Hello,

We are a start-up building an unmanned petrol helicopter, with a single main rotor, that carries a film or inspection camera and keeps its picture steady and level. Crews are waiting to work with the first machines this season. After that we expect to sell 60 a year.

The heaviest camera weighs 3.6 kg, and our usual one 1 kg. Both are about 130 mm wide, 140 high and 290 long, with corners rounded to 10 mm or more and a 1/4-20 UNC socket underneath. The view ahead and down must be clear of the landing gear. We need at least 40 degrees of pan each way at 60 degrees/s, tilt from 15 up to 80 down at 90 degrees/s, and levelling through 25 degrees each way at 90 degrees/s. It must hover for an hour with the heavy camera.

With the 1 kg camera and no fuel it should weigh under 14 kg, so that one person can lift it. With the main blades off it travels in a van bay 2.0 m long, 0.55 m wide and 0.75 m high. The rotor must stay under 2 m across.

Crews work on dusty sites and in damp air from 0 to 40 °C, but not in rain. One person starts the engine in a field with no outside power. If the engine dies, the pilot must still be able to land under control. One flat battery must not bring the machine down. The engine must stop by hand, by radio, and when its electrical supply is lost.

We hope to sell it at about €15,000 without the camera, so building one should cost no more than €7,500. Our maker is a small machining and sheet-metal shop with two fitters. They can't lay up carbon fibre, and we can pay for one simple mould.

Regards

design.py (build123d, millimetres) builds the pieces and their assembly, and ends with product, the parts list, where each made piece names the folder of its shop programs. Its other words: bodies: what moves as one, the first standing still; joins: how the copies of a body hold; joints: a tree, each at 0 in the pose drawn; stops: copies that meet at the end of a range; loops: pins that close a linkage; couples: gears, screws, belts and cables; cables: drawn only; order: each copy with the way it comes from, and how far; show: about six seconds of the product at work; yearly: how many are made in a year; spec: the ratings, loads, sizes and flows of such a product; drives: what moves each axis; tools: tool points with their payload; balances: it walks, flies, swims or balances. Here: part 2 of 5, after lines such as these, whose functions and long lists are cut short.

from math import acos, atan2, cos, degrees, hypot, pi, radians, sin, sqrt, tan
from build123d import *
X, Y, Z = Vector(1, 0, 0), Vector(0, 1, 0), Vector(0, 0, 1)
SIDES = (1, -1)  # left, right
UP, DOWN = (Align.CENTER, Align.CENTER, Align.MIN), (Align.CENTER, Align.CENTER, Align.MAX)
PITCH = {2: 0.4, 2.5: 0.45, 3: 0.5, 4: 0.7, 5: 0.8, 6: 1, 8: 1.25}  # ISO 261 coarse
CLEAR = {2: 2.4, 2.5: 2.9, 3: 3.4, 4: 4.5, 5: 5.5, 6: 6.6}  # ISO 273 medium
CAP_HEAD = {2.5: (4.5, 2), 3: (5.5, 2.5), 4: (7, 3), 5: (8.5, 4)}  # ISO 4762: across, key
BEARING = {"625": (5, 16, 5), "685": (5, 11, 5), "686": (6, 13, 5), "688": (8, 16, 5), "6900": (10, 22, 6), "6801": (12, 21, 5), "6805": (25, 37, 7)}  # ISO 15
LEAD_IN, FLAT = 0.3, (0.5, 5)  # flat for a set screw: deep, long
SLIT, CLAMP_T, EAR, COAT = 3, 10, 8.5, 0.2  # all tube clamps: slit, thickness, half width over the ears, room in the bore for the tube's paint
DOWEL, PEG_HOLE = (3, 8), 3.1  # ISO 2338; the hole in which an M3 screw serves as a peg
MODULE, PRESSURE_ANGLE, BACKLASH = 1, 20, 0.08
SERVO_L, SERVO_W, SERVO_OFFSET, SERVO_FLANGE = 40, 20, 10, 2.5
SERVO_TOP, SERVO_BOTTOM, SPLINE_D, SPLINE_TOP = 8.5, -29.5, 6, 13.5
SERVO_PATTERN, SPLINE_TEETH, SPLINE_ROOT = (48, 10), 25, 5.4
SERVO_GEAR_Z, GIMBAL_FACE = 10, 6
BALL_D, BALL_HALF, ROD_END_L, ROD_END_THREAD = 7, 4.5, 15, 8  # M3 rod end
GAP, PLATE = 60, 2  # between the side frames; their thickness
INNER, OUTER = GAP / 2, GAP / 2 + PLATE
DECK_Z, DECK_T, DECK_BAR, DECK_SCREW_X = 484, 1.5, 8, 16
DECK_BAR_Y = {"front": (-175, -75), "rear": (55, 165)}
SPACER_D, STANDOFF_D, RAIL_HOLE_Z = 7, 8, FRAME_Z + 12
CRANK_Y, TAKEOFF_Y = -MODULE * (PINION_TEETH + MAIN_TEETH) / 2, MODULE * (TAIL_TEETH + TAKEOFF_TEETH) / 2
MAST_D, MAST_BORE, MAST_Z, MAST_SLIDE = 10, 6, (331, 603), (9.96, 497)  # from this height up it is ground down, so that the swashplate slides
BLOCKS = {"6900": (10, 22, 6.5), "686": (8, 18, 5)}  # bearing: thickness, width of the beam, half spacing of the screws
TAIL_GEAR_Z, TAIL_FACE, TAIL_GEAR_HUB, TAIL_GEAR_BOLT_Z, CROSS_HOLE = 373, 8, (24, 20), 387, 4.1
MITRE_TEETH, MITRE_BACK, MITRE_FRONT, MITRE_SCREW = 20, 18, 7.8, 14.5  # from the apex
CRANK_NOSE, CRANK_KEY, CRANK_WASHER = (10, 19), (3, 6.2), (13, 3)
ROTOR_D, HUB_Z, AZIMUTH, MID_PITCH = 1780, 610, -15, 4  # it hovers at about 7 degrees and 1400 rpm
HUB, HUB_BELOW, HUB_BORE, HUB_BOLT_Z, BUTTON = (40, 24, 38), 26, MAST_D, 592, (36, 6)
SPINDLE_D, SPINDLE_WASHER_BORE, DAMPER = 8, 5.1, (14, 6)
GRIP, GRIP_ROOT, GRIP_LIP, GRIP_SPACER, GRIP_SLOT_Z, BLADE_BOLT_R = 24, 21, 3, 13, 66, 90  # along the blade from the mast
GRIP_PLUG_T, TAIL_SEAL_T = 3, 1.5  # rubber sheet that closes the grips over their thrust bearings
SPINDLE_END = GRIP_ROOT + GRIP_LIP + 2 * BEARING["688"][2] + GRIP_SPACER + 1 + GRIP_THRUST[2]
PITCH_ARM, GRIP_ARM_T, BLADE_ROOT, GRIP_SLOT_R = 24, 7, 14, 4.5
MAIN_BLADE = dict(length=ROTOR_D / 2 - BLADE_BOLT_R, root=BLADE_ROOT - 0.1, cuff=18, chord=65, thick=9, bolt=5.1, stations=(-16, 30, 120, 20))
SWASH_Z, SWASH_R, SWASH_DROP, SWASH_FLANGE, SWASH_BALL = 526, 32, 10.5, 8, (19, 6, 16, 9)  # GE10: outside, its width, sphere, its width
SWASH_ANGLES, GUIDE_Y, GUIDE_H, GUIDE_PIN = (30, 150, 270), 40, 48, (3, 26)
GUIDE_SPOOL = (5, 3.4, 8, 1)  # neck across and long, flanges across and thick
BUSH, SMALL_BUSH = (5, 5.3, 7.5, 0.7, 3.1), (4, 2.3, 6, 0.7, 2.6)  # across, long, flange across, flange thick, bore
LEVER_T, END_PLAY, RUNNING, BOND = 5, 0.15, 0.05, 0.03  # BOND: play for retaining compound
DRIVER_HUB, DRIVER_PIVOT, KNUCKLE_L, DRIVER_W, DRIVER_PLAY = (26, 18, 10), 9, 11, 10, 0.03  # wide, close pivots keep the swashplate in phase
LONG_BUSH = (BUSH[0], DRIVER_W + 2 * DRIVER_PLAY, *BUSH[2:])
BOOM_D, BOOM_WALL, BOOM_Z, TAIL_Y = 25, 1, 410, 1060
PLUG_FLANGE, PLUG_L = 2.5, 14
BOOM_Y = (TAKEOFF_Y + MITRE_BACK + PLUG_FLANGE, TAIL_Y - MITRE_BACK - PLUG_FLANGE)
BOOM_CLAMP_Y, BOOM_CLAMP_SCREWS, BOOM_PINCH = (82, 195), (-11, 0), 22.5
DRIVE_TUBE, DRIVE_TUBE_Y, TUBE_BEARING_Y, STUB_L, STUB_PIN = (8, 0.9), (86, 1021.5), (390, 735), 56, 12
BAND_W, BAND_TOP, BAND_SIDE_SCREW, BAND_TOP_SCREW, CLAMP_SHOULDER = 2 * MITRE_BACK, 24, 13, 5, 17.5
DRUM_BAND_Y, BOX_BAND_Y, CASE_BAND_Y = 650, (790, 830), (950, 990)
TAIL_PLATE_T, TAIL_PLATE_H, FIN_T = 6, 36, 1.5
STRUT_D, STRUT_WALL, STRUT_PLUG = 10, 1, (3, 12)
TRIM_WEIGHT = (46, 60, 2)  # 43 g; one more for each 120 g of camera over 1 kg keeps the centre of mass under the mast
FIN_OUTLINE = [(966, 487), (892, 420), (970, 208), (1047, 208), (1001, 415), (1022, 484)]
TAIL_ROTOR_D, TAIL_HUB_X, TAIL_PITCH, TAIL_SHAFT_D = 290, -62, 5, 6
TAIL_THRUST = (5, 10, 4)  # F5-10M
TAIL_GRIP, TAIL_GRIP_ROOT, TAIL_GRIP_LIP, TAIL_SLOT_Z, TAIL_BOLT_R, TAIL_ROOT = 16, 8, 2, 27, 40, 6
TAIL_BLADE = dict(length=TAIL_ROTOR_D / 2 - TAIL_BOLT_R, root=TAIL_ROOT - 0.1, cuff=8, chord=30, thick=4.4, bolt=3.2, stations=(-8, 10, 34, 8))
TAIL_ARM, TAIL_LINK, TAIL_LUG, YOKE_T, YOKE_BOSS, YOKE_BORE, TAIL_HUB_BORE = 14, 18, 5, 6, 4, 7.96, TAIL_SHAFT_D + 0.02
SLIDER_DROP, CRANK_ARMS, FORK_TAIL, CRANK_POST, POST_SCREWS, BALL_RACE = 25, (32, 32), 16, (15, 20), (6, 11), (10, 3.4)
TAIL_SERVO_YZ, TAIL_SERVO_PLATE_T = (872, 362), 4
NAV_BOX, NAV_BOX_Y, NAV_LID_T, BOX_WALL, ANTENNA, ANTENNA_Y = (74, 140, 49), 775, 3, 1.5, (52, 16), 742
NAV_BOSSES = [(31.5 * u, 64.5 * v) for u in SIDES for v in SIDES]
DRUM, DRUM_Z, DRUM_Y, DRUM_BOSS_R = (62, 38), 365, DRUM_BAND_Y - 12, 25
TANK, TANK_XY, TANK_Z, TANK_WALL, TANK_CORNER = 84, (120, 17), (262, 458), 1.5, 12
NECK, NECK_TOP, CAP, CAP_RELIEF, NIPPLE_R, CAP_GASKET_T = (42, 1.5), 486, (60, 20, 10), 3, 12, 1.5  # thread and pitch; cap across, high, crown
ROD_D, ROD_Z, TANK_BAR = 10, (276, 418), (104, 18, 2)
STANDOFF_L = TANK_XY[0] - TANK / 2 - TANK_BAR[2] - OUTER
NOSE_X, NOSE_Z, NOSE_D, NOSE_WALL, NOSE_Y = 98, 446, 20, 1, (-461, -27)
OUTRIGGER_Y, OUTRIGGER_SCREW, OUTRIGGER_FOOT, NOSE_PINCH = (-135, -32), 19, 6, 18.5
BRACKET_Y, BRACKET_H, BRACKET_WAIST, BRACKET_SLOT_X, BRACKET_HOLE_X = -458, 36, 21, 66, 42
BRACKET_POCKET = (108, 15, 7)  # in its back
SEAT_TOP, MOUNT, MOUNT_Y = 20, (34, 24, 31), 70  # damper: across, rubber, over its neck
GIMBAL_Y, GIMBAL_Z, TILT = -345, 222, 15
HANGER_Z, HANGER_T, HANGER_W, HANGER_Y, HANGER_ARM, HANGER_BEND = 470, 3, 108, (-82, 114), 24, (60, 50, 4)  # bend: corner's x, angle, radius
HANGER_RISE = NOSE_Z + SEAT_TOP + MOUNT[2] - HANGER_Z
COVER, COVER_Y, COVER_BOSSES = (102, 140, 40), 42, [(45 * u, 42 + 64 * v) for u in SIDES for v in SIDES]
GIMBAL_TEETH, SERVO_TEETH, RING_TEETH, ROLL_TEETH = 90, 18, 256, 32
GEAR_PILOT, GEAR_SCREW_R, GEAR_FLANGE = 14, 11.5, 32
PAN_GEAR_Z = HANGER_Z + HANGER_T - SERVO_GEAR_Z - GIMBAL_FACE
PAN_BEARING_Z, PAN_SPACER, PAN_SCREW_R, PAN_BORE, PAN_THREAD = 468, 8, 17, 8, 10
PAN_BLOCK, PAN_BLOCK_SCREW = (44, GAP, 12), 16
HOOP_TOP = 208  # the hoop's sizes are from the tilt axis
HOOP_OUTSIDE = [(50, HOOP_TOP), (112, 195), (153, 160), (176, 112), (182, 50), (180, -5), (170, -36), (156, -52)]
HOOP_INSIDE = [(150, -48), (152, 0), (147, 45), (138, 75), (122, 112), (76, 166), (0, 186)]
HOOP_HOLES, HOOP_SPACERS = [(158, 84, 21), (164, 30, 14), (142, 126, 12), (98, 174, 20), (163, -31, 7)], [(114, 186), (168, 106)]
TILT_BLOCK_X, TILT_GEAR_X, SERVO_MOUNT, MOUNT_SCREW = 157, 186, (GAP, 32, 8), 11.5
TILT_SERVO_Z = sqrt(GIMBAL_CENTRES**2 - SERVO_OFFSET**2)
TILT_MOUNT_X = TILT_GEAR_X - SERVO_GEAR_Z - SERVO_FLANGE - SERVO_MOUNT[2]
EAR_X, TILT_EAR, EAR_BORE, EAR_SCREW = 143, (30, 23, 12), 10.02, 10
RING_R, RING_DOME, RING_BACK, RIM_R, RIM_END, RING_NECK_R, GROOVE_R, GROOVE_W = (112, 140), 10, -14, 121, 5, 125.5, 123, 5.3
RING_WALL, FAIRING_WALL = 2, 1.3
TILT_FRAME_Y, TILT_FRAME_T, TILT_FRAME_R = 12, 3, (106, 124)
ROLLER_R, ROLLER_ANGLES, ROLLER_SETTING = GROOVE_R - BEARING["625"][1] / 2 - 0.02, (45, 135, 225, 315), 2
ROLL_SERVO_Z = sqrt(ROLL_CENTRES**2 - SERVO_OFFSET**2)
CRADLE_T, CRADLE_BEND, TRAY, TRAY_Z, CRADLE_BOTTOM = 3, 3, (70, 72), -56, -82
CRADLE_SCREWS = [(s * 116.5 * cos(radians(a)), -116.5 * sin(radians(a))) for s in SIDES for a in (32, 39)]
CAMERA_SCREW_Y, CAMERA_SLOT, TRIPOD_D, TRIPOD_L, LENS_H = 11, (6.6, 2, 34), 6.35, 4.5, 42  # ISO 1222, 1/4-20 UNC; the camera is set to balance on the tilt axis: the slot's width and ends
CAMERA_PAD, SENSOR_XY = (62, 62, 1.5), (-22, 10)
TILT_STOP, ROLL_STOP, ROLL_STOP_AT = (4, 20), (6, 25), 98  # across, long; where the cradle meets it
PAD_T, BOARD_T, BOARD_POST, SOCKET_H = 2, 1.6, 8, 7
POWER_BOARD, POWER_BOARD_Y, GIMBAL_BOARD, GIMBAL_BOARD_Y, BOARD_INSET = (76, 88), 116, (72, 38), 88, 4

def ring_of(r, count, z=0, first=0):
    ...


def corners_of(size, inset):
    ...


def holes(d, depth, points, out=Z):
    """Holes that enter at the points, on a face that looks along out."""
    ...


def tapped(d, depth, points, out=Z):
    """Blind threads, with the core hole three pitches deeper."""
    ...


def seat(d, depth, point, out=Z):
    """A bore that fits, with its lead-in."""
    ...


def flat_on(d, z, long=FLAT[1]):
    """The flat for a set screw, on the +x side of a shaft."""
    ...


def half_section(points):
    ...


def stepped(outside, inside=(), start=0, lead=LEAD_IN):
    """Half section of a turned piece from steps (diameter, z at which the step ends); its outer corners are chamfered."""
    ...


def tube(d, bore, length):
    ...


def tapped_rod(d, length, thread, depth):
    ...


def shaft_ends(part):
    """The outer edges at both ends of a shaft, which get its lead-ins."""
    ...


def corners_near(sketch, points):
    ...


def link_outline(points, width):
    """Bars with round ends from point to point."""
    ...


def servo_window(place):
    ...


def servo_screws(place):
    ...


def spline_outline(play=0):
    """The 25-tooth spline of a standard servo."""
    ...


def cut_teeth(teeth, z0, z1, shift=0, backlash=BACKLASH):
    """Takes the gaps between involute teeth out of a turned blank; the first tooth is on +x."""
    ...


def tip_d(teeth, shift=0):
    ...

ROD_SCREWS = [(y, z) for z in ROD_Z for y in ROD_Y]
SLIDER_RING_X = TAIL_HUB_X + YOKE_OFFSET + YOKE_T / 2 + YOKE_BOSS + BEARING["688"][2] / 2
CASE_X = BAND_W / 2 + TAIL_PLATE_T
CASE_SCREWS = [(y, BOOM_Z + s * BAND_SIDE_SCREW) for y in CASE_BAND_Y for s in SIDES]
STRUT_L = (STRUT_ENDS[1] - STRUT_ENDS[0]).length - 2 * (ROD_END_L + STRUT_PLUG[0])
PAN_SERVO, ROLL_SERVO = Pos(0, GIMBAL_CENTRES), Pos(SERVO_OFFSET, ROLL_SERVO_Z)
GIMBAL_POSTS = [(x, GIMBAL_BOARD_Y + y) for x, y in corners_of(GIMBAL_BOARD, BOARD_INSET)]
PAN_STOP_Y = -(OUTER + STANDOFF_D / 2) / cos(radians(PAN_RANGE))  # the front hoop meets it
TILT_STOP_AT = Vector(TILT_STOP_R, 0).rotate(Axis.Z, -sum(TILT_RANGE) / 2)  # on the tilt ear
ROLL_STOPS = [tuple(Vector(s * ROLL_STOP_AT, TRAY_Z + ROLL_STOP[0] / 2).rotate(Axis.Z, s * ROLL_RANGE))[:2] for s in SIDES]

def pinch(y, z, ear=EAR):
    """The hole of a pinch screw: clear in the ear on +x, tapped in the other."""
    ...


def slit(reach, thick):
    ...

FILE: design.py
def make_swash_lower():
    """z = 0 is the plane of the link balls."""
    (_, outside, wide), reach = BEARING["6805"], SWASH_R - BALL_HALF
    with BuildPart() as part:
        with BuildSketch(Plane.XY.offset(-wide / 2 - 1)) as plan:
            Circle(outside / 2 + 4)
            for angle in (*SWASH_ANGLES, 90):
                with Locations(Rot(0, 0, angle)):
                    Rectangle(reach, 9, align=(Align.MIN, Align.CENTER))
            fillet([v for v in plan.vertices() if abs(hypot(v.X, v.Y) - outside / 2 - 4) < 0.01 and abs(v.Y) > 1], 3.5)
        extrude(amount=wide + 1)
        holes(outside - 3, wide + 1, [(0, 0, wide / 2)])
        seat(outside + BOND, wide, (0, 0, wide / 2))
        for angle in SWASH_ANGLES:
            tapped(3, 6, ring_of(reach, 1, 0, angle), Vector(ring_of(1, 1, 0, angle)[0]))
        holes(GUIDE_PIN[0] + BOND, 6, [(0, reach, 0)], Y)
    return part.part


GUIDE_W, GUIDE_FOOT, GUIDE_SLOT = 44, 22, (GUIDE_SPOOL[0] + 0.2, 31)


def guide_face():
    """The upright of the swash guide, with its height above the deck as y."""
    with BuildSketch() as face:
        Polygon((-GUIDE_W / 2, 0), (GUIDE_W / 2, 0), (GUIDE_W / 2, 13), (9, GUIDE_H), (-9, GUIDE_H), (-GUIDE_W / 2, 13), align=None)
        fillet(face.vertices().group_by(Axis.Y)[-1], 4)
        with Locations((0, GUIDE_H)):
            SlotCenterToCenter(2 * GUIDE_SLOT[1], GUIDE_SLOT[0], rotation=90, mode=Mode.SUBTRACT)
    return face.sketch


def angle_section(long, high, thick, radius):
    """An L of bent sheet, with its outer corner at the origin and its legs along +x and +y."""
    with BuildSketch() as section:
        Polygon((0, 0), (long, 0), (long, thick), (thick, thick), (thick, high), (0, high), align=None)
        fillet(corners_near(section, [(thick, thick)]), radius)
        fillet(corners_near(section, [(0, 0)]), radius + thick)
    return section.sketch


def make_swash_guide():
    with BuildPart() as part:
        extrude(Plane.YZ * angle_section(GUIDE_FOOT, GUIDE_H, PLATE, PLATE), amount=GUIDE_W / 2, both=True)
        extrude(Plane.XZ * guide_face(), amount=GUIDE_FOOT, both=True, mode=Mode.INTERSECT)
        holes(CLEAR[3], PLATE, [(s * DECK_SCREW_X, DECK_BAR_Y["rear"][0] - GUIDE_Y, PLATE) for s in SIDES])
    return part.part


def make_guide_spool():
    """Runs in the guide's slot, and lets the pin slide as the swashplate tilts"""
    neck, long, flange, thick = GUIDE_SPOOL
    with BuildPart() as part:
        revolve(stepped([(flange, -long / 2), (neck, long / 2), (flange, long / 2 + thick)], [(GUIDE_PIN[0] + RUNNING, long / 2 + thick)], start=-long / 2 - thick, lead=0), Axis.Z)
    return part.part


def make_driver_hub():
    length, width, high = DRIVER_HUB
    with BuildPart() as part:
        with BuildSketch():
            RectangleRounded(length + 2, width, 2)
        extrude(amount=high / 2, both=True)
        seat(MAST_D, high, (0, 0, high / 2))
        holes(3, width, [(0, width / 2, 0)], Y)
        for s in SIDES:
            tapped(3, 7.5, [(-s * DRIVER_PIVOT, s * width / 2, 0)], s * Y)
    return part.part


def make_driver_arm():
    """z = 0 lies against the driver hub."""
    length, back = DRIVER_PIVOT + PITCH_ARM, (DRIVER_HUB[1] - DRIVER_W) / 2
    with BuildPart() as part:
        with BuildSketch(Plane.XY.offset(DRIVER_W)):
            link_outline([(0, 0), (length, 0)], 9)
        extrude(amount=-LEVER_T)
        Cylinder(4, DRIVER_W, align=UP)
        with Locations((length, 0, -back)):
            Cylinder(4, DRIVER_W + back, align=UP)
        holes(BUSH[0] + DRIVER_PLAY, DRIVER_W, [(0, 0, DRIVER_W)])
        tapped(3, 6.5, [(length, 0, -back)], -Z)
    return part.part


def make_knuckle():
    with BuildPart() as part:
        with BuildSketch():
            Circle(4.5)
            Polygon((0, -4.5), (KNUCKLE_L, -3), (KNUCKLE_L, 3), (0, 4.5), align=None)
        extrude(amount=DRIVER_W / 2, both=True)
        holes(BUSH[0] + DRIVER_PLAY, DRIVER_W, [(0, 0, DRIVER_W / 2)])
        tapped(3, 6, [(KNUCKLE_L, 0, 0)], X)
    return part.part


def flanged_bush(across, long, flange, thick, bore):
    with BuildPart() as part:
        revolve(stepped([(across, long), (flange, long + thick)], [(bore, long + thick)], lead=0), Axis.Z)
    return part.part


def make_pivot_bush():
    return flanged_bush(*BUSH)


def make_long_bush():
    return flanged_bush(*LONG_BUSH)


def make_link_bush():
    return flanged_bush(*SMALL_BUSH)


def make_hub():
    """The spindle lies on x."""
    length, width, high = HUB
    top = high - HUB_BELOW
    with BuildPart() as part:
        with BuildSketch(Plane.XZ) as side:
            Polygon((-length / 2 + 4, -HUB_BELOW), (length / 2 - 4, -HUB_BELOW), (length / 2, -top), (length / 2, top), (-length / 2, top), (-length / 2, -top), align=None)
            fillet(side.vertices(), 3)
        extrude(amount=width / 2, both=True)
        holes(SPINDLE_D + 2, length, [(length / 2, 0, 0)], X)
        for s in SIDES:
            seat(*DAMPER, (s * length / 2, 0, 0), s * X)
        seat(HUB_BORE, MAST_Z[1] - HUB_Z + HUB_BELOW, (0, 0, -HUB_BELOW), -Z)
        holes(4, top, [(0, 0, top)])
        holes(CROSS_HOLE, width, [(0, width / 2, HUB_BOLT_Z - HUB_Z)], Y)
    return part.part


def make_head_button():
    across, high = BUTTON
    with BuildPart() as part:
        revolve(half_section([(CLEAR[4] / 2, 0), (10, 0), (across / 2, 2), (across / 2, 3.5), (10, high), (4.25, high), (4.25, 3), (CLEAR[4] / 2, 3)]), Axis.Z)
    return part.part


def make_head_damper():
    return tube(DAMPER[0] + 0.4, SPINDLE_D - 0.3, DAMPER[1])


def make_spindle():
    with BuildPart() as part:
        add(tapped_rod(SPINDLE_D, 2 * SPINDLE_END, 5, 13))
        chamfer(shaft_ends(part), LEAD_IN)
    return part.part


def make_spindle_washer():
    """Takes the blade's pull; its close bore centres it on the screw"""
    return tube(CRANK_WASHER[0], SPINDLE_WASHER_BORE, CRANK_WASHER[1])


def make_spindle_collar():
    long = GRIP_ROOT + GRIP_LIP - HUB[0] / 2
    with BuildPart() as part:
        revolve(stepped([(DAMPER[0] - 1, 0.8), (10.4, long)], [(SPINDLE_D + 0.05, long)], lead=0), Axis.Z)
    return part.part


def make_grip():
    """z runs along the blade from the mast, y toward the leading edge."""
    end, outside = BLADE_BOLT_R + GRIP / 2, PITCH_ARM - BALL_HALF
    with BuildPart() as part:
        with BuildSketch(Plane.YZ):
            Polygon((-GRIP / 2, GRIP_ROOT), (GRIP / 2, GRIP_ROOT), (GRIP / 2, BLADE_BOLT_R), (-GRIP / 2, BLADE_BOLT_R), align=None)
            with Locations((0, BLADE_BOLT_R)):
                Circle(GRIP / 2)
        extrude(amount=GRIP / 2, both=True)
        with BuildSketch(Plane.YZ) as arm:
            Polygon((outside - LEVER_T, -5), (outside, -5), (outside, GRIP_ROOT + 6), (GRIP / 2, GRIP_ROOT + 30), (0, GRIP_ROOT + 30), (0, GRIP_ROOT), (outside - LEVER_T, GRIP_ROOT), align=None)
            fillet(corners_near(arm, [(outside - LEVER_T, GRIP_ROOT), (outside, GRIP_ROOT + 6)]), 2.2)
        extrude(amount=GRIP_ARM_T / 2, both=True)
        with BuildSketch(Plane.XZ):
            with Locations((0, GRIP_SLOT_Z)):
                RectangleRounded(BLADE_ROOT, 2 * GRIP, GRIP_SLOT_R, align=(Align.CENTER, Align.MIN))
        extrude(amount=GRIP, both=True, mode=Mode.SUBTRACT)
        seat(BEARING["688"][1] + BOND, end - GRIP_ROOT - GRIP_LIP, (0, 0, end))
        holes(13.5, GRIP_LIP, [(0, 0, GRIP_ROOT)], -Z)
        holes(MAIN_BLADE["bolt"], GRIP, [(GRIP / 2, 0, BLADE_BOLT_R)], X)
        holes(3, LEVER_T, [(0, outside, 0)], Y)
    return part.part


def make_grip_spacer():
    return tube(BEARING["688"][1], 14, GRIP_SPACER)


def make_thrust_shim():
    return tube(15.7, 12.5, 1)


def make_grip_plug():
    """Keeps dust from the thrust bearing; the sealed ball bearings close its other side"""
    with BuildPart() as part:
        Cylinder(BEARING["688"][1] / 2, GRIP_PLUG_T, align=UP)
    return part.part


# ---- Boom and tail
BOOM_BORE = BOOM_D - 2 * BOOM_WALL


def make_boom():
    with BuildPart() as part:
        add(tube(BOOM_D, BOOM_BORE, BOOM_Y[1] - BOOM_Y[0]))
        for z, out in ((0, -Z), (BOOM_Y[1] - BOOM_Y[0], Z)):
            seat(BOOM_BORE, 1, (0, 0, z), out)
        holes(PEG_HOLE, 2 * BOOM_WALL, [(-BOOM_D / 2, 0, y - BOOM_Y[0]) for y in (*BOOM_CLAMP_Y, CASE_BAND_Y[1])], -X)  # pegs set the mesh at both ends, and square the tail
    return part.part


def make_boom_plug():
    with BuildPart() as part:
        revolve(stepped([(BOOM_D - 0.2, PLUG_FLANGE), (BOOM_BORE - 0.1, PLUG_L)], [(BEARING["686"][1] + BOND, BEARING["686"][2]), (11, PLUG_L)]), Axis.Z)
    return part.part


def make_drive_tube():
    across, length = DRIVE_TUBE[0], DRIVE_TUBE_Y[1] - DRIVE_TUBE_Y[0]
    with BuildPart() as part:
        add(tube(across - RUNNING, across - 2 * DRIVE_TUBE[1], length))  # ground, so that the bearings slide along it
        holes(2 + BOND, across, [(across / 2, 0, z) for z in (STUB_PIN, length - STUB_PIN)], X)
    return part.part


STUB_FLAT = MITRE_SCREW - MITRE_FRONT


def make_drive_stub():
    with BuildPart() as part:
        Cylinder(TAIL_SHAFT_D / 2, STUB_L, align=UP)
        chamfer(shaft_ends(part), LEAD_IN)
        holes(2 + BOND, TAIL_SHAFT_D, [(TAIL_SHAFT_D / 2, 0, DRIVE_TUBE_Y[0] + STUB_PIN - TAKEOFF_Y - MITRE_FRONT)], X)
        flat_on(TAIL_SHAFT_D, STUB_FLAT)
    return part.part


def make_tube_damper():
    return tube(BOOM_BORE + 0.8, BEARING["688"][1] + BOND, BEARING["688"][2])


def split_clamp(plan, bore, screw):
    """A tube clamp from its outline: ears on +y, the bore, the slit and the hole for the pinch screw."""
    with BuildSketch() as outline:
        add(plan)
        RectangleRounded(2 * EAR, screw + 4, 1, align=(Align.CENTER, Align.MIN))
        fillet([v for v in outline.vertices() if abs(abs(v.X) - EAR) < 0.01 and 2 < v.Y < screw], 1.4)
    extrude(outline.sketch, amount=CLAMP_T, dir=Z)
    seat(bore + COAT, CLAMP_T, (0, 0, CLAMP_T))
    slit(screw + 4, CLAMP_T)
    pinch(screw, CLAMP_T / 2)


def make_boom_clamp():
    with BuildSketch() as plan:
        with Locations((0, -CLAMP_SHOULDER)):
            Rectangle(GAP, CLAMP_SHOULDER + 6, align=(Align.CENTER, Align.MIN))
        Circle(BOOM_D / 2 + 4.5)
        fillet([v for v in plan.vertices() if abs(v.X) < INNER - 1], 5)
    with BuildPart() as part:
        split_clamp(plan.sketch, BOOM_D, BOOM_PINCH)
        tapped(3, 7.5, [(INNER, y, CLAMP_T / 2) for y in BOOM_CLAMP_SCREWS], X)
        tapped(3, 7.5, [(-INNER, BOOM_CLAMP_SCREWS[0], CLAMP_T / 2)], -X)
        for d, depth in ((3, INNER), (CLEAR[3], 10)):  # this screw goes on into the boom as its peg
            holes(d, depth, [(-INNER, 0, CLAMP_T / 2)], -X)
    return part.part


def make_boom_band():
    with BuildSketch() as plan:
        with Locations((0, -BAND_TOP)):
            RectangleRounded(BAND_W, BAND_TOP + CLAMP_SHOULDER, 1.5, align=(Align.CENTER, Align.MIN))
    with BuildPart() as part:
        split_clamp(plan.sketch, BOOM_D, BOOM_PINCH)
        for s in SIDES:
            tapped(3, 7.5, [(s * BAND_W / 2, v * BAND_SIDE_SCREW, CLAMP_T / 2) for v in SIDES], s * X)
        tapped(3, 7.5, [(s * BAND_TOP_SCREW, -BAND_TOP, CLAMP_T / 2) for s in SIDES], -Y)
        holes(3, BAND_W / 2, [(-BAND_W / 2, 0, CLAMP_T / 2)], -X)  # the last band takes the tail's peg here
    return part.part


def make_strut():
    return tube(STRUT_D, STRUT_D - 2 * STRUT_WALL, STRUT_L)


def make_strut_plug():
    head, long = STRUT_PLUG
    with BuildPart() as part:
        revolve(stepped([(STRUT_D, head), (STRUT_D - 2 * STRUT_WALL - 0.1, long)], [(3, long)]), Axis.Z)
    return part.part


def make_trim_weight():
    with BuildPart() as part:
        with BuildSketch():
            RectangleRounded(*TRIM_WEIGHT[:2], 4)
        extrude(amount=TRIM_WEIGHT[2])
        holes(CLEAR[3], TRIM_WEIGHT[2], [(s * BAND_TOP_SCREW, y - sum(CASE_BAND_Y) / 2, TRIM_WEIGHT[2]) for s in SIDES for y in CASE_BAND_Y])
    return part.part


def make_tail_plate():
    """The tail shaft is the z axis, and the face on top looks at the boom."""
    front, thick = CASE_BAND_Y[0] - TAIL_Y - 8, TAIL_PLATE_T
    with BuildPart() as part:
        with BuildSketch() as plan:
            Polygon((front, -TAIL_PLATE_H / 2), (14, -TAIL_PLATE_H / 2), (14, TAIL_PLATE_H / 2), (front, TAIL_PLATE_H / 2), align=None)
            fillet(plan.vertices().group_by(Axis.X)[-1], 16)
            fillet(plan.vertices().group_by(Axis.X)[0], 4)
            with Locations((sum(CASE_BAND_Y) / 2 - TAIL_Y, 0)):
                RectangleRounded(28, 24, 6, mode=Mode.SUBTRACT)
            with Locations((-CRANK_ARMS[0] - 8, 0)):
                SlotOverall(44, 13, mode=Mode.SUBTRACT)
        extrude(amount=thick)
        holes(11, thick, [(0, 0, thick)])
        seat(BEARING["686"][1] + BOND, BEARING["686"][2], (0, 0, thick))
        holes(CLEAR[3], thick, [(y - TAIL_Y, z - BOOM_Z, thick) for y, z in CASE_SCREWS])
        holes(PEG_HOLE, thick, [(CASE_BAND_Y[1] - TAIL_Y, 0, thick)])
        holes(3, thick, [(s * POST_SCREWS[0] - CRANK_ARMS[0], s * POST_SCREWS[1], thick) for s in SIDES])
    return part.part


def make_fin():
    with BuildPart() as part:
        with BuildSketch() as plan:
            Polygon(*FIN_OUTLINE, align=None)
            fillet(plan.vertices(), 8)
        extrude(amount=FIN_T, dir=Z)
        holes(CLEAR[3], FIN_T, [(*p, FIN_T) for p in CASE_SCREWS])
    return part.part


TAIL_SHAFT_X = CASE_X - 1
TAIL_FLATS = (TAIL_SHAFT_X + MITRE_SCREW, TAIL_SHAFT_X - TAIL_HUB_X)  # mitre gear, hub


def make_tail_shaft():
    with BuildPart() as part:
        Cylinder(TAIL_SHAFT_D / 2, TAIL_FLATS[1] + 8, align=UP)
        chamfer(shaft_ends(part), LEAD_IN)
        for z in TAIL_FLATS:
            flat_on(TAIL_SHAFT_D, z)
    return part.part


def make_tail_spacer():
    return tube(DRIVE_TUBE[0], DRIVE_TUBE[0] - 2 * DRIVE_TUBE[1], MITRE_BACK + MITRE_FRONT)


TAIL_BEARING_Z = TAIL_GRIP_ROOT + TAIL_GRIP_LIP
TAIL_STUB_END = TAIL_BEARING_Z + 2 * BEARING["685"][2] + 1 + TAIL_THRUST[2]


def make_tail_shim():
    return tube(10.8, 8, 1)


def make_tail_grip_seal():
    """Closes the grip round the head of the hub's screw"""
    return tube(BEARING["685"][1], CAP_HEAD[3][0] + RUNNING, TAIL_SEAL_T)


def tail_hub_section():
    boss = TAIL_GRIP_ROOT - 0.5
    return stepped([(5, -TAIL_BEARING_Z), (6.8, -boss), (14, boss), (6.8, TAIL_BEARING_Z), (5, TAIL_STUB_END)], start=-TAIL_STUB_END, lead=0.2)


def make_tail_hub():
    """z runs along the blades, x along the tail shaft"""
    with BuildPart() as part:
        revolve(tail_hub_section(), Axis.Z)
        for s in SIDES:
            tapped(3, 7, [(0, 0, s * TAIL_STUB_END)], s * Z)
        holes(TAIL_HUB_BORE, 14, [(7, 0, 0)], X)
        holes(3, 14, [(0, 7, 0)], Y)
    return part.part


def make_tail_grip():
    """z runs along the blade from the tail shaft, y toward the leading edge"""
    end = TAIL_BOLT_R + 6
    with BuildPart() as part:
        with BuildSketch(Plane.XY.offset(TAIL_GRIP_ROOT)):
            RectangleRounded(TAIL_GRIP, TAIL_GRIP, 3.5)
        extrude(amount=end - TAIL_GRIP_ROOT)
        with BuildSketch(Plane.XY.offset(TAIL_GRIP_ROOT)) as lug:
            RectangleRounded(TAIL_GRIP, TAIL_GRIP, 3.5)
            link_outline([(0, 0), (0, TAIL_ARM)], 6)
            fillet(corners_near(lug, [(s * 3, TAIL_GRIP / 2) for s in SIDES]), 1.4)
        extrude(amount=TAIL_LUG)
        with Locations((0, 0, TAIL_SLOT_Z)):
            Box(TAIL_ROOT, TAIL_GRIP, TAIL_BOLT_R, align=UP, mode=Mode.SUBTRACT)
        seat(BEARING["685"][1] + BOND, end - TAIL_BEARING_Z, (0, 0, end))
        holes(9, TAIL_GRIP_LIP, [(0, 0, TAIL_GRIP_ROOT)], -Z)
        holes(2.5, TAIL_LUG, [(0, TAIL_ARM, TAIL_GRIP_ROOT)], -Z)
        holes(TAIL_BLADE["bolt"], TAIL_GRIP, [(TAIL_GRIP / 2, 0, TAIL_BOLT_R)], X)
    return part.part


def make_tail_link():
    with BuildPart() as part:
        with BuildSketch():
            link_outline([(0, 0), (TAIL_LINK, 0)], 8)
        extrude(amount=PLATE)
        holes(SMALL_BUSH[0] + RUNNING, PLATE, [(0, 0, PLATE), (TAIL_LINK, 0, PLATE)])
    return part.part


def make_pitch_yoke():
    inner, outer = TAIL_GRIP_ROOT, TAIL_GRIP_ROOT + TAIL_LUG
    with BuildPart() as part:
        with BuildSketch():
            Circle(7)
            with PolarLocations(0, 2):
                Polygon((0, -3), (outer, 3), (outer, TAIL_ARM + 3.5), (inner, TAIL_ARM + 3.5), (inner, 7), (0, 3), align=None)
        extrude(amount=YOKE_T / 2, both=True)
        Cylinder(5.25, YOKE_T / 2 + YOKE_BOSS, align=DOWN)
        seat(YOKE_BORE, YOKE_T + YOKE_BOSS, (0, 0, -YOKE_T / 2 - YOKE_BOSS), -Z)
        for s in SIDES:
            holes(2.5, TAIL_LUG, [(s * outer, s * TAIL_ARM, 0)], s * X)
    return part.part


def make_slider_sleeve():
    long = BEARING["688"][2] + YOKE_BOSS + YOKE_T
    with BuildPart() as part:
        revolve(stepped([(10.5, 0), (8, long)], [(TAIL_SHAFT_D + RUNNING, long)], start=-1, lead=0.2), Axis.Z)
    return part.part


def make_slider_ring():
    _, outside, wide = BEARING["688"]
    reach = SLIDER_DROP - BALL_HALF
    with BuildPart() as part:
        with BuildSketch():
            Circle(outside / 2 + 2)
            with PolarLocations(0, 2):
                Polygon((4, -9), (reach, -3.5), (reach, 3.5), (4, 9), align=None)
        extrude(amount=wide / 2 + 1, both=True)
        holes(13.5, wide + 2, [(0, 0, wide / 2 + 1)])
        seat(outside + BOND, wide + 1, (0, 0, wide / 2 + 1))
        for s in SIDES:
            tapped(3, 6.5, [(s * reach, 0, 0)], s * X)
    return part.part


def make_bellcrank():
    with BuildPart() as part:
        with BuildSketch() as plan:
            link_outline([(0, CRANK_ARMS[0]), (0, -FORK_TAIL)], 9)
            link_outline([(0, 0), (CRANK_ARMS[1], 0)], 9)
            with Locations((0, CRANK_ARMS[0])):
                Circle(BALL_RACE[0] / 2 + 2)
            fillet(corners_near(plan, [(4.5, s * 4.5) for s in SIDES]), 6)
        extrude(amount=LEVER_T / 2, both=True)
        holes(BUSH[0] + RUNNING, LEVER_T, [(0, 0, LEVER_T / 2)])
        holes(BALL_RACE[0] + BOND, LEVER_T, [(0, CRANK_ARMS[0], LEVER_T / 2)])
        holes(3, LEVER_T, [(CRANK_ARMS[1], 0, LEVER_T / 2)])
        holes(CLEAR[3], LEVER_T, [(0, -FORK_TAIL, LEVER_T / 2)])
    return part.part


def make_fork_arm():
    """With the bellcrank it makes a fork, which pushes the slider on its axis"""
    with BuildPart() as part:
        with BuildSketch():
            link_outline([(0, CRANK_ARMS[0] + 1), (0, -FORK_TAIL)], 9)
            with Locations((0, CRANK_ARMS[0])):
                SlotCenterToCenter(2, BUSH[0] + 0.2, rotation=90, mode=Mode.SUBTRACT)
        extrude(amount=LEVER_T)
        holes(BUSH[0] + RUNNING, LEVER_T, [(0, 0, LEVER_T)])
        holes(CLEAR[3], LEVER_T, [(0, -FORK_TAIL, LEVER_T)])
    return part.part


FORK_SPACER_L = 2 * SLIDER_DROP - LEVER_T


def make_fork_spacer():
    return tapped_rod(SPACER_D, FORK_SPACER_L, 3, 8)


CRANK_Z = BOOM_Z - SLIDER_DROP
POST_HALF = SLIDER_DROP - LEVER_T / 2 - END_PLAY


def make_crank_post():
    """x = 0 lies on the right tail plate"""
    with BuildPart() as part:
        Box(*CRANK_POST, 2 * POST_HALF, align=(Align.MAX, Align.CENTER, Align.CENTER))
        holes(12, CRANK_POST[0], [(0, 0, 0)], X)
        for s in SIDES:
            holes(CLEAR[3], CRANK_POST[0], [(0, s * POST_SCREWS[0], s * POST_SCREWS[1])], X)
            tapped(3, 7.5, [(SLIDER_RING_X + CASE_X, 0, s * POST_HALF)], s * Z)
    return part.part


def make_tail_servo_plate():
    (y, z), band, thick = TAIL_SERVO_YZ, BOX_BAND_Y[1], TAIL_SERVO_PLATE_T
    with BuildPart() as part:
        with BuildSketch() as plan:
            Polygon((band - 6, z - 16), (y + 21, z - 16), (y + 21, z + 16), (band + 26, z + 24), (band + 6, BOOM_Z + 19), (band - 6, BOOM_Z + 19), align=None)
            fillet(plan.vertices(), 4)
            servo_window(Pos(y, z))
        extrude(amount=thick)
        holes(3, thick, servo_screws(Pos(y, z, thick)))
        holes(CLEAR[3], thick, [(band, BOOM_Z + s * BAND_SIDE_SCREW, thick) for s in SIDES])
    return part.part


def make_nav_box():
    width, length, high = NAV_BOX
    with BuildPart() as part:
        with BuildSketch():
            RectangleRounded(width - 4, length - 4, 6)
        with BuildSketch(Plane.XY.offset(high)):
            RectangleRounded(width, length, 6)
        loft()
        with BuildSketch(Plane.XY.offset(high / 2)):
            RectangleRounded(width, length, 7)
        extrude(amount=2)  # the bead round its waist
        with BuildSketch(Plane.XY.offset(3)):
            RectangleRounded(width - 4 - 2 * BOX_WALL, length - 4 - 2 * BOX_WALL, 4)
        with BuildSketch(Plane.XY.offset(high)):
            RectangleRounded(width - 2 * BOX_WALL, length - 2 * BOX_WALL, 4)
        loft(mode=Mode.SUBTRACT)
        with Locations(*[(*p, high) for p in NAV_BOSSES]):
            Cylinder(4.3, 12, align=DOWN)
        holes(2.2, 10, [(*p, high) for p in NAV_BOSSES])
        holes(CLEAR[3], 3, [(s * BAND_TOP_SCREW, y - NAV_BOX_Y, 3) for s in SIDES for y in BOX_BAND_Y])
        holes(9, 6, [(0, -length / 2 - 1, 10)], -Y)  # antenna lead
        with BuildSketch(Plane.XZ.offset(length / 2)):
            with Locations((-18, 10)):
                RectangleRounded(16, 7, 2)  # passes the plug of the bus lead
        extrude(amount=-5, mode=Mode.SUBTRACT)
    return part.part


def make_nav_lid():
    with BuildPart() as part:
        with BuildSketch():
            RectangleRounded(*NAV_BOX[:2], 6)
        extrude(amount=NAV_LID_T)
        chamfer(part.edges().group_by(Axis.Z)[-1], 1)
        holes(CLEAR[3], NAV_LID_T, [(*p, NAV_LID_T) for p in NAV_BOSSES])
    return part.part


DRUM_LUG_Y, DRUM_LEAD = BOOM_Z - BAND_TOP - DRUM_Z, 12


def make_drum():
    """Houses the video transmitter; z points forward from its back wall."""
    across, long = DRUM
    with BuildPart() as part:
        revolve(stepped([(across, long)], [(0, BOX_WALL), (across - 2 * BOX_WALL, long)], lead=0), Axis.Z)
        with Locations(*ring_of(DRUM_BOSS_R, 2, 1)):
            Cylinder(4.6, long - 1, align=UP)
        with Locations((0, DRUM_LUG_Y, 0)):
            Box(20, 4, DRUM_BAND_Y - DRUM_Y + CLAMP_T / 2, align=(Align.CENTER, Align.MAX, Align.MAX))
        holes(2.2, 10, ring_of(DRUM_BOSS_R, 2, long))
        holes(CLEAR[3], 4, [(s * BAND_TOP_SCREW, DRUM_LUG_Y, DRUM_Y - DRUM_BAND_Y) for s in SIDES], Y)
    return part.part


def make_drum_lid():
    rim = NAV_LID_T + 2
    with BuildPart() as part:
        Cylinder(DRUM[0] / 2, rim, align=UP)
        fillet(part.edges().group_by(Axis.Z)[-1], 1.5)
        holes(DRUM[0] - 5, rim - NAV_LID_T, [(0, 0, rim)])
        holes(CLEAR[3], NAV_LID_T, ring_of(DRUM_BOSS_R, 2, NAV_LID_T))
        with BuildSketch():
            with Locations((0, DRUM_LEAD)):
                SlotOverall(16, 7)  # passes the lead's plug
        extrude(amount=NAV_LID_T, mode=Mode.SUBTRACT)
    return part.part


# ---- Tanks
def tank_body(inset=0):
    """A square bottle with two grooves front and back, in which the cage's rods lie; z = 0 is its bottom."""
    high, neck = TANK_Z[1] - TANK_Z[0], NECK_TOP - TANK_Z[0]
    with BuildPart() as part:
        with BuildSketch(Plane.XY.offset(inset)):
            RectangleRounded(TANK - 2 * inset, TANK - 2 * inset, TANK_CORNER - inset)
        extrude(amount=high - 2 * inset)
        fillet(part.edges().group_by(Axis.Z)[-1], TANK_CORNER - 1 - inset)
        fillet(part.edges().group_by(Axis.Z)[0], 4 - inset)
        with Locations((0, 0, neck)):
            Cylinder(NECK[0] / 2 - inset, neck - high + TANK_CORNER, align=DOWN)
        fillet(part.edges().filter_by(GeomType.CIRCLE).filter_by(lambda e: abs(e.radius - NECK[0] / 2 + inset) < 0.01).sort_by(Axis.Z)[0], 6 + inset)
        holes(ROD_D + 0.4 + 2 * inset, TANK, [(TANK / 2, y - TANK_XY[1], z - TANK_Z[0]) for y, z in ROD_SCREWS], X)
        fillet([e for e in part.edges(Select.LAST) if abs(abs(e.center().Y) - TANK / 2 + inset) < 0.01], 3.5 - inset)
    return part.part


def make_tank():
    with BuildPart() as part:
        add(tank_body())
        add(tank_body(TANK_WALL), mode=Mode.SUBTRACT)
    return part.part


def cap_section():
    """z = 0 is its rim; M42 x 1.5."""
    across, high, crown = CAP
    with BuildSketch(Plane.XZ) as section:
        Polygon((NECK[0] / 2, 0), (across / 2, 0), (across / 2, high), (0, high), (0, high - crown), (NECK[0] / 2 + 0.5, high - crown),
                (NECK[0] / 2 + 0.5, high - crown - CAP_RELIEF), (NECK[0] / 2, high - crown - CAP_RELIEF), align=None)
        fillet(corners_near(section, [(across / 2, high)]), 9)
        chamfer(corners_near(section, [(across / 2, 0)]), 1)
    return section.sketch


def make_tank_cap():
    with BuildPart() as part:
        revolve(cap_section(), Axis.Z)
        holes(5, CAP[2], ring_of(NIPPLE_R, 3, CAP[1], 30))
    return part.part


def make_cap_gasket():
    return tube(NECK[0] - 0.4, NECK[0] - 9, CAP_GASKET_T)


def make_tank_standoff():
    return tapped_rod(STANDOFF_D, STANDOFF_L, 4, 11)


def make_tank_rod():
    return tapped_rod(ROD_D, TANK + 0.4, 4, 11)

def make_tank_bar():
    with BuildPart() as part:
        with BuildSketch():
            RectangleRounded(*TANK_BAR[:2], 5)
            with Locations(*[(s * TANK / 5, 0) for s in SIDES]):
                SlotOverall(28, 10, mode=Mode.SUBTRACT)
        extrude(amount=TANK_BAR[2])
        holes(CLEAR[4], TANK_BAR[2], [(s * TANK / 2, 0, TANK_BAR[2]) for s in SIDES])
    return part.part


# ---- Nose
def make_nose_tube():
    return tube(NOSE_D, NOSE_D - 2 * NOSE_WALL, NOSE_Y[1] - NOSE_Y[0])


def make_outrigger():
    root, waist, eye = OUTER - NOSE_X, OUTRIGGER_SCREW - 5.5, NOSE_D / 2 + 4.5
    with BuildSketch() as plan:
        Circle(eye)
        Polygon((-waist, root + OUTRIGGER_FOOT), (waist, root + OUTRIGGER_FOOT), (eye, 0), (-eye, 0), align=None)
        with Locations((0, root)):
            Rectangle(2 * OUTRIGGER_SCREW + 9, OUTRIGGER_FOOT, align=(Align.CENTER, Align.MIN))
        fillet(corners_near(plan, [(s * waist, root + OUTRIGGER_FOOT) for s in SIDES]), 1.4)
        with Locations((0, root / 2 - 4)):
            SlotOverall(44, 19, rotation=90, mode=Mode.SUBTRACT)
    with BuildPart() as part:
        split_clamp(plan.sketch, NOSE_D, NOSE_PINCH)
        holes(CLEAR[4], OUTRIGGER_FOOT, [(s * OUTRIGGER_SCREW, root, CLAMP_T / 2) for s in SIDES], -Y)
    return part.part


def make_damper_seat():
    with BuildSketch() as plan:
        Circle(NOSE_D / 2 + 4.5)
        Rectangle(NOSE_D + 9, SEAT_TOP, align=(Align.CENTER, Align.MAX))
    with BuildPart() as part:
        split_clamp(plan.sketch, NOSE_D, NOSE_PINCH)
        holes(4, SEAT_TOP, [(0, -SEAT_TOP, CLAMP_T / 2)], -Y)
    return part.part


BRACKET_SCREW_X = NOSE_X - NOSE_D / 2 - 5


def make_nose_bracket():
    half, flat = NOSE_X + 16, BRACKET_SCREW_X - 9
    with BuildPart() as part:
        with BuildSketch() as plan:
            RectangleRounded(2 * half, BRACKET_H, 8)
            sag = (BRACKET_H - BRACKET_WAIST) / 2
            radius = (flat**2 + sag**2) / (2 * sag)
            with Locations(*[(0, s * (radius + BRACKET_WAIST / 2)) for s in SIDES]):
                Circle(radius, mode=Mode.SUBTRACT)
            with Locations(*[(s * BRACKET_SLOT_X, 0) for s in SIDES]):
                SlotOverall(16, 8, mode=Mode.SUBTRACT)
            with Locations(*[(s * (BRACKET_SLOT_X + NOSE_X) / 2, 0) for s in SIDES]):
                Rectangle(NOSE_X - BRACKET_SLOT_X, SLIT, mode=Mode.SUBTRACT)
        extrude(amount=CLAMP_T)
        with BuildSketch():
            SlotOverall(*BRACKET_POCKET[:2])
        extrude(amount=BRACKET_POCKET[2], mode=Mode.SUBTRACT)
        holes(6, CLAMP_T, [(s * BRACKET_HOLE_X, 0, CLAMP_T) for s in SIDES])
        for s in SIDES:
            seat(NOSE_D + COAT, CLAMP_T, (s * NOSE_X, 0, CLAMP_T))
        for d, depth in ((3 - PITCH[3], 31), (3, 29.5), (CLEAR[3], BRACKET_H / 2), (6, 3.2)):
            holes(d, depth, [(s * BRACKET_SCREW_X, BRACKET_H / 2, CLAMP_T / 2) for s in SIDES], Y)
    return part.part


# ---- Gimbal
def hanger_plan(reach=NOSE_X):
    """The hanger from above, or in the flat if the arms are given their stretched reach."""
    with BuildSketch() as plan:
        with Locations((0, sum(HANGER_Y) / 2)):
            RectangleRounded(HANGER_W, HANGER_Y[1] - HANGER_Y[0], 6)
        with Locations(*[(0, s * MOUNT_Y) for s in SIDES]):
            SlotCenterToCenter(2 * reach, HANGER_ARM)
        with Locations(*[(u * reach, v * MOUNT_Y) for u in SIDES for v in SIDES]):
            Circle(CLEAR[4] / 2, mode=Mode.SUBTRACT)
        with Locations(*[(s * 28, -46) for s in SIDES], (0, GIMBAL_BOARD_Y + 8)):
            SlotOverall(34, 22, mode=Mode.SUBTRACT)
        with Locations((0, PAN_STOP_Y)):
            Circle(CLEAR[4] / 2, mode=Mode.SUBTRACT)
        with Locations(*[(s * 35, 16) for s in SIDES]):
            RectangleRounded(22, 48, 8, mode=Mode.SUBTRACT)  # vents
        Circle(13.1, mode=Mode.SUBTRACT)
        servo_window(PAN_SERVO)
        with Locations(*ring_of(PAN_SCREW_R, 4, 0, 45), *servo_screws(PAN_SERVO)):
            Circle(CLEAR[3] / 2, mode=Mode.SUBTRACT)
        with Locations(*COVER_BOSSES):
            Circle(3 / 2, mode=Mode.SUBTRACT)  # tapped
        with Locations(*GIMBAL_POSTS):
            Circle(2.1, mode=Mode.SUBTRACT)  # clinch standoffs
    return plan.sketch


def make_hanger():
    corner, angle, radius = HANGER_BEND
    run, shift, end = HANGER_RISE / tan(radians(angle)), HANGER_T * tan(radians(angle / 2)), NOSE_X + HANGER_ARM
    under = [(corner, 0), (corner + run, HANGER_RISE)]
    over = [(x - shift, z + HANGER_T) for x, z in under]
    both = lambda points: points + [(-x, z) for x, z in points[::-1]]
    with BuildPart() as part:
        with BuildSketch(Plane.XZ) as section:
            Polygon(*both(under + [(end, HANGER_RISE), (end, HANGER_RISE + HANGER_T)] + over[::-1]), align=None)
            fillet(corners_near(section, both([under[1], over[0]])), radius)
            fillet(corners_near(section, both([under[0], over[1]])), radius + HANGER_T)
        extrude(amount=HANGER_Y[1] + 1, both=True)
        extrude(Pos(0, 0, -1) * hanger_plan(), amount=2 * HANGER_RISE, mode=Mode.INTERSECT)
    return part.part


def make_nose_cover():
    width, length, high = COVER
    with BuildPart() as part:
        with BuildSketch():
            with Locations((0, COVER_Y)):
                RectangleRounded(width, length, 6)
        extrude(amount=high)
        with BuildSketch(Plane.XY.offset(high - 6)):
            with Locations((0, COVER_Y)):
                RectangleRounded(width + 5, length + 5, 8)
        extrude(amount=6)
        chamfer(part.edges().group_by(Axis.Z)[-1], 2)
        with BuildSketch():
            with Locations((0, COVER_Y)):
                RectangleRounded(width - 2 * BOX_WALL, length - 2 * BOX_WALL, 4)
        extrude(amount=high - BOX_WALL, mode=Mode.SUBTRACT)
        with Locations(*COVER_BOSSES):
            Cylinder(3.5, high - 1, align=UP)
        holes(CLEAR[3], high, COVER_BOSSES, -Z)
        with Locations((0, COVER_Y + length / 2)):
            Box(44, 4 * BOX_WALL, 26, align=UP, mode=Mode.SUBTRACT)  # leads
    return part.part


PAN_TOP = PAN_BEARING_Z + 2 * BEARING["6801"][2] + PAN_SPACER
PAN_BLOCK_TOP = GIMBAL_Z + HOOP_TOP


def make_pan_housing():
    """z = 0 is the underside of its flange, on the hanger"""
    zero = HANGER_Z + HANGER_T
    with BuildPart() as part:
        revolve(stepped([(26, 0), (42, 5), (26, PAN_TOP - zero)], [(18, PAN_BEARING_Z - zero), (BEARING["6801"][1] + BOND, PAN_TOP - zero)], start=PAN_BEARING_Z - zero - 2), Axis.Z)
        holes(3, 5, ring_of(PAN_SCREW_R, 4, 5, 45))
    return part.part


def make_pan_spacer():
    return tube(20, 18, PAN_SPACER)


def make_pan_sleeve():
    """Between the inner rings, so that the nut tightens on metal and not through the balls"""
    return tube(14.6, 12.1, PAN_SPACER)


def make_pan_shaft():
    """z = 0 stands on the pan block; M12 x 1 at the top."""
    gear, bearing, top = (z - PAN_BLOCK_TOP for z in (PAN_GEAR_Z, PAN_BEARING_Z, PAN_TOP))
    with BuildPart() as part:
        revolve(stepped([(GEAR_PILOT - 0.04, 0), (GEAR_FLANGE, gear), (GEAR_PILOT - 0.04, bearing), (12, top - 1), (10.6, top + 1), (12, top + PAN_THREAD)], [(PAN_BORE, top + PAN_THREAD)], start=-3), Axis.Z)
        tapped(3, 7.5, ring_of(GEAR_SCREW_R, 4, gear, 45))
        tapped(3, 9.5, ring_of(GEAR_SCREW_R, 4, 0, 45), -Z)
    return part.part


def make_pan_block():
    width, length, thick = PAN_BLOCK
    with BuildPart() as part:
        with BuildSketch():
            Rectangle(width, length)
            with Locations(*[(0, s * length / 2) for s in SIDES]):
                RectangleRounded(20, 26, 6, mode=Mode.SUBTRACT)
        extrude(amount=thick)
        seat(GEAR_PILOT, thick, (0, 0, thick))
        holes(CLEAR[3], thick, ring_of(GEAR_SCREW_R, 4, thick, 45))
        for s in SIDES:
            tapped(3, 7.5, [(u * PAN_BLOCK_SCREW, s * length / 2, thick / 2) for u in SIDES], s * Y)
    return part.part


def gimbal_gear_section():
    return stepped([(tip_d(GIMBAL_TEETH), GIMBAL_FACE)], [(GEAR_PILOT, GIMBAL_FACE)])


def make_gimbal_gear():
    with BuildPart() as part:
        revolve(gimbal_gear_section(), Axis.Z)
        holes(CLEAR[3], GIMBAL_FACE, ring_of(GEAR_SCREW_R, 4, GIMBAL_FACE, 45))
        with BuildSketch():
            Circle(MODULE * GIMBAL_TEETH / 2 - 5)
            Circle(GEAR_FLANGE / 2, mode=Mode.SUBTRACT)
        extrude(amount=GIMBAL_FACE / 2, mode=Mode.SUBTRACT)  # the web is half as thick as the rim
        cut_teeth(GIMBAL_TEETH, 0, GIMBAL_FACE)
    return part.part


def servo_gear_section(teeth):
    return stepped([(tip_d(teeth), GIMBAL_FACE)], [(SPLINE_ROOT + 0.1, SPLINE_TOP - SERVO_GEAR_Z), (CLEAR[3], GIMBAL_FACE)], lead=0.2)


def servo_gear(teeth):
    with BuildPart() as part:
        revolve(servo_gear_section(teeth), Axis.Z)
        with BuildSketch():
            Polygon(*spline_outline(RUNNING), align=None)
        extrude(amount=SPLINE_TOP - SERVO_GEAR_Z, mode=Mode.SUBTRACT)
        cut_teeth(teeth, 0, GIMBAL_FACE)
    return part.part


def make_servo_pinion():
    return servo_gear(SERVO_TEETH)


def make_roll_pinion():
    return servo_gear(ROLL_TEETH)


HOOP_SCREWS = [(s * x, z) for s in SIDES for x, z in [(PAN_BLOCK_SCREW, HOOP_TOP - PAN_BLOCK[2] / 2)] + [(TILT_BLOCK_X + BLOCKS["6900"][0] / 2, v * BLOCKS["6900"][2]) for v in SIDES]]
MOUNT_SCREWS = [(TILT_MOUNT_X + SERVO_MOUNT[2] / 2, TILT_SERVO_Z + v * MOUNT_SCREW) for v in SIDES]


def make_hoop():
    with BuildPart() as part:
        with BuildSketch():
            with BuildLine():
                Line((0, HOOP_TOP), HOOP_OUTSIDE[0])
                Spline(*HOOP_OUTSIDE, tangents=((1, 0), (-1, -0.8)))
                RadiusArc(HOOP_OUTSIDE[-1], HOOP_INSIDE[0], 4)
                Spline(*HOOP_INSIDE, tangents=((0.1, 1), (-1, 0)))
                mirror(about=Plane.YZ)
            make_face()
        extrude(amount=PLATE, dir=Z)
        for x, z, d in HOOP_HOLES + [(*p, CLEAR[4]) for p in HOOP_SPACERS] + [(*p, CLEAR[3]) for p in MOUNT_SCREWS]:
            holes(d, PLATE, [(s * x, z, PLATE) for s in SIDES])
        holes(CLEAR[3], PLATE, [(*p, PLATE) for p in HOOP_SCREWS])
    return part.part


def make_servo_mount():
    length, width, thick = SERVO_MOUNT
    with BuildPart() as part:
        with BuildSketch():
            Rectangle(length, width)
            servo_window(Pos(SERVO_OFFSET, 0))
        extrude(amount=thick)
        holes(3, thick, servo_screws(Pos(SERVO_OFFSET, 0, thick)))
        for s in SIDES:
            tapped(3, 7.5, [(s * length / 2, v * MOUNT_SCREW, thick / 2) for v in SIDES], s * X)
    return part.part


TILT_SHOULDER = TILT_BLOCK_X + BLOCKS["6900"][0] - EAR_X


def tilt_shaft_section():
    flange = TILT_GEAR_X - EAR_X
    return stepped([(10, TILT_SHOULDER), (13.6, flange - 6), (GEAR_FLANGE, flange), (GEAR_PILOT - 0.04, flange + GIMBAL_FACE)])


def make_tilt_shaft():
    with BuildPart() as part:
        revolve(tilt_shaft_section(), Axis.Z)
        holes(3, 6, ring_of(GEAR_SCREW_R, 4, TILT_GEAR_X - EAR_X, 45))
        flat_on(10, 0, TILT_EAR[2] + FLAT[1])
    return part.part


def make_tilt_pin():
    with BuildPart() as part:
        revolve(stepped([(10, TILT_SHOULDER), (13.6, TILT_SHOULDER + 3)]), Axis.Z)
    return part.part


def make_tilt_ear():
    high, deep, thick = TILT_EAR
    with BuildPart() as part:
        with BuildSketch() as plan:
            with Locations((0, TILT_FRAME_Y)):
                Rectangle(high, deep, align=(Align.CENTER, Align.MAX))
            fillet(plan.vertices().group_by(Axis.Y)[0], 9)
            link_outline([(0, 0), tuple(TILT_STOP_AT)[:2]], 9)  # the left ear carries the stop pin here
        extrude(amount=thick)
        holes(TILT_STOP[0] + BOND, thick, [TILT_STOP_AT + Z * thick])
        seat(EAR_BORE, thick, (0, 0, thick))
        holes(4, deep - TILT_FRAME_Y, [(0, TILT_FRAME_Y - deep, thick / 2)], -Y)
        tapped(3, 8.5, [(s * EAR_SCREW, TILT_FRAME_Y, thick / 2) for s in SIDES], Y)
    return part.part


EAR_SCREWS = [(u * (EAR_X + TILT_EAR[2] / 2), v * EAR_SCREW) for u in SIDES for v in SIDES]


def make_tilt_frame():
    inner, outer = TILT_FRAME_R
    end, half = EAR_X + TILT_EAR[2], TILT_EAR[0] / 2 + 2
    with BuildPart() as part:
        with BuildSketch():
            Circle(outer)
            for s in SIDES:
                Polygon((s * 100, -s * 70), (s * end, -s * half), (s * end, s * half), (s * 100, s * 70), align=None)
            Polygon((-50, inner), (50, inner), (32, ROLL_SERVO_Z + 15), (-32, ROLL_SERVO_Z + 15), align=None)
            Circle(inner, mode=Mode.SUBTRACT)
            servo_window(ROLL_SERVO)
            with Locations(*[(s * (inner + 22), 0) for s in SIDES]):
                SlotOverall(48, 17, rotation=90, mode=Mode.SUBTRACT)
            with Locations(*[Rot(0, 0, angle) * Pos(ROLLER_R, 0) for angle in ROLLER_ANGLES[2:]]):
                SlotCenterToCenter(ROLLER_SETTING, CLEAR[3], mode=Mode.SUBTRACT)  # the lower rollers are set to the ring
        extrude(amount=TILT_FRAME_T, dir=Z)
        holes(CLEAR[3], TILT_FRAME_T, [(p[0], p[1], TILT_FRAME_T) for p in ring_of(ROLLER_R, 4, 0, ROLLER_ANGLES[0])[:2] + EAR_SCREWS + ROLL_STOPS + [tuple(p) for p in servo_screws(ROLL_SERVO)]])
    return part.part


def make_roll_stop():
    return tapped_rod(*ROLL_STOP, 3, 8)


RING_FACE = RING_WALL - RING_BACK


def ring_section():
    """z points forward from the tilt axis: the cradle's flange in front; behind it the rim, with the rollers' groove inside and the teeth outside.
    It is of the tilt frame's metal, so that the rollers' play stays the same in heat and frost"""
    inner, back, tip, wall, rim = RING_R[0], -RING_BACK, tip_d(RING_TEETH) / 2, RIM_R + RING_WALL, GIMBAL_FACE - RIM_END
    return half_section([(inner, RING_FACE), (inner, back), (RIM_R, back), (RIM_R, GROOVE_W / 2), (GROOVE_R, GROOVE_W / 2), (GROOVE_R, -GROOVE_W / 2), (RIM_R, -GROOVE_W / 2), (RIM_R, -RIM_END),
                         (tip, -RIM_END), (tip, rim), (RING_NECK_R, rim), (RING_NECK_R, RIM_END - 1), (wall, RIM_END + 1.5), (wall, RING_FACE)])


def make_roll_ring():
    with BuildPart() as part:
        revolve(ring_section(), Axis.Z)
        holes(CLEAR[3], RING_WALL, [(*p, RING_FACE) for p in CRADLE_SCREWS])
        cut_teeth(RING_TEETH, -RIM_END, GIMBAL_FACE - RIM_END)
    return part.part


def make_ring_fairing():
    """The ring's rounded face: a shell that stands on the flange with its inner edge and a rib."""
    (inner, outer), back = RING_R, -RING_BACK
    half, middle = (outer - inner) / 2, (outer + inner) / 2
    radius = (half**2 + RING_DOME**2) / (2 * RING_DOME)
    with BuildPart() as part:
        with BuildSketch(Plane.XZ):
            with Locations((middle, back + RING_DOME - radius)):
                Circle(radius)
                Circle(radius - FAIRING_WALL, mode=Mode.SUBTRACT)
            with Locations((RIM_R, back)):
                Rectangle(RING_WALL, RING_DOME - FAIRING_WALL, align=(Align.MIN, Align.MIN))
            Polygon((0, RING_FACE), (0, -outer), (2 * outer, -outer), (2 * outer, back), (middle, back), (middle, RING_FACE), align=None, mode=Mode.SUBTRACT)
        revolve(axis=Axis.Z)
        holes(6.5, RING_DOME, [(*p, back + RING_DOME) for p in CRADLE_SCREWS])
    return part.part


ROLLER_SPACER = TILT_FRAME_Y - BEARING["625"][2] / 2


def make_roller_pin():
    """z = 0 lies on the tilt frame"""
    head = ROLLER_SPACER + BEARING["625"][2]
    with BuildPart() as part:
        revolve(stepped([(5, head), (7.5, head + 1.5)], start=0.5, lead=0.2), Axis.Z)
        tapped(3, 8, [(0, 0, 0.5)], -Z)
    return part.part


def make_roller_spacer():
    return tube(7.5, 5.1, ROLLER_SPACER)


def cradle_bar():
    """The cradle's cross member, seen from the front, without the tray's tongue."""
    with BuildSketch() as bar:
        with Locations((0, TRAY_Z)):
            Rectangle(2 * RIM_R, TRAY_Z - CRADLE_BOTTOM, align=(Align.CENTER, Align.MAX))
        Circle(RIM_R - 0.5, mode=Mode.INTERSECT)
        with Locations((0, TRAY_Z)):
            Rectangle(TRAY[0], 2 * (CRADLE_T + CRADLE_BEND), mode=Mode.SUBTRACT)
        with Locations(*[(s * (TRAY[0] / 2 + 2), TRAY_Z) for s in SIDES]):
            SlotOverall(2 * (CRADLE_T + CRADLE_BEND + 4), 4, rotation=90, mode=Mode.SUBTRACT)  # bend reliefs
        with Locations(*[(s * 63, (TRAY_Z + CRADLE_BOTTOM) / 2) for s in SIDES]):
            SlotOverall(36, 11, mode=Mode.SUBTRACT)
        with Locations(*CRADLE_SCREWS):
            Circle(CLEAR[3] / 2, mode=Mode.SUBTRACT)
    return bar.sketch


def camera_slot():
    with BuildSketch() as slot:
        link_outline([(0, y) for y in CAMERA_SLOT[1:]], CAMERA_SLOT[0])
    return slot.sketch


def make_cradle():
    with BuildPart() as part:
        extrude(Plane.XZ.offset(-RING_BACK - CRADLE_T) * cradle_bar(), amount=CRADLE_T)
        extrude(Plane((0, RING_BACK, TRAY_Z), Y, -X) * angle_section(TRAY[1], CRADLE_T + CRADLE_BEND + 1, CRADLE_T, CRADLE_BEND), amount=TRAY[0] / 2, both=True)
        extrude(Pos(0, 0, TRAY_Z) * camera_slot(), amount=CRADLE_T, dir=-Z, mode=Mode.SUBTRACT)
    return part.part


def make_camera_pad():
    """Keeps the camera from turning on its screw"""
    with BuildPart() as part:
        with BuildSketch():
            with Locations((0, RING_BACK + CRADLE_T + CRADLE_BEND + CAMERA_PAD[1] / 2)):
                RectangleRounded(*CAMERA_PAD[:2], 4)
            add(camera_slot(), mode=Mode.SUBTRACT)
        extrude(amount=CAMERA_PAD[2])
    return part.part


def circuit_board(size):
    with BuildPart() as part:
        with BuildSketch():
            RectangleRounded(*size, 2)
        extrude(amount=BOARD_T)
        holes(3.2, BOARD_T, [(*p, BOARD_T) for p in corners_of(size, BOARD_INSET)])
    return part.part


def make_power_board():
    return circuit_board(POWER_BOARD)


def make_gimbal_board():
    return circuit_board(GIMBAL_BOARD)


# ---- Bought parts
def key_socket(across, top, depth):
    with BuildSketch(Plane.XY.offset(top)) as hexagon:
        RegularPolygon(across / 2, 6, major_radius=False)
    extrude(hexagon.sketch, amount=-depth, mode=Mode.SUBTRACT)
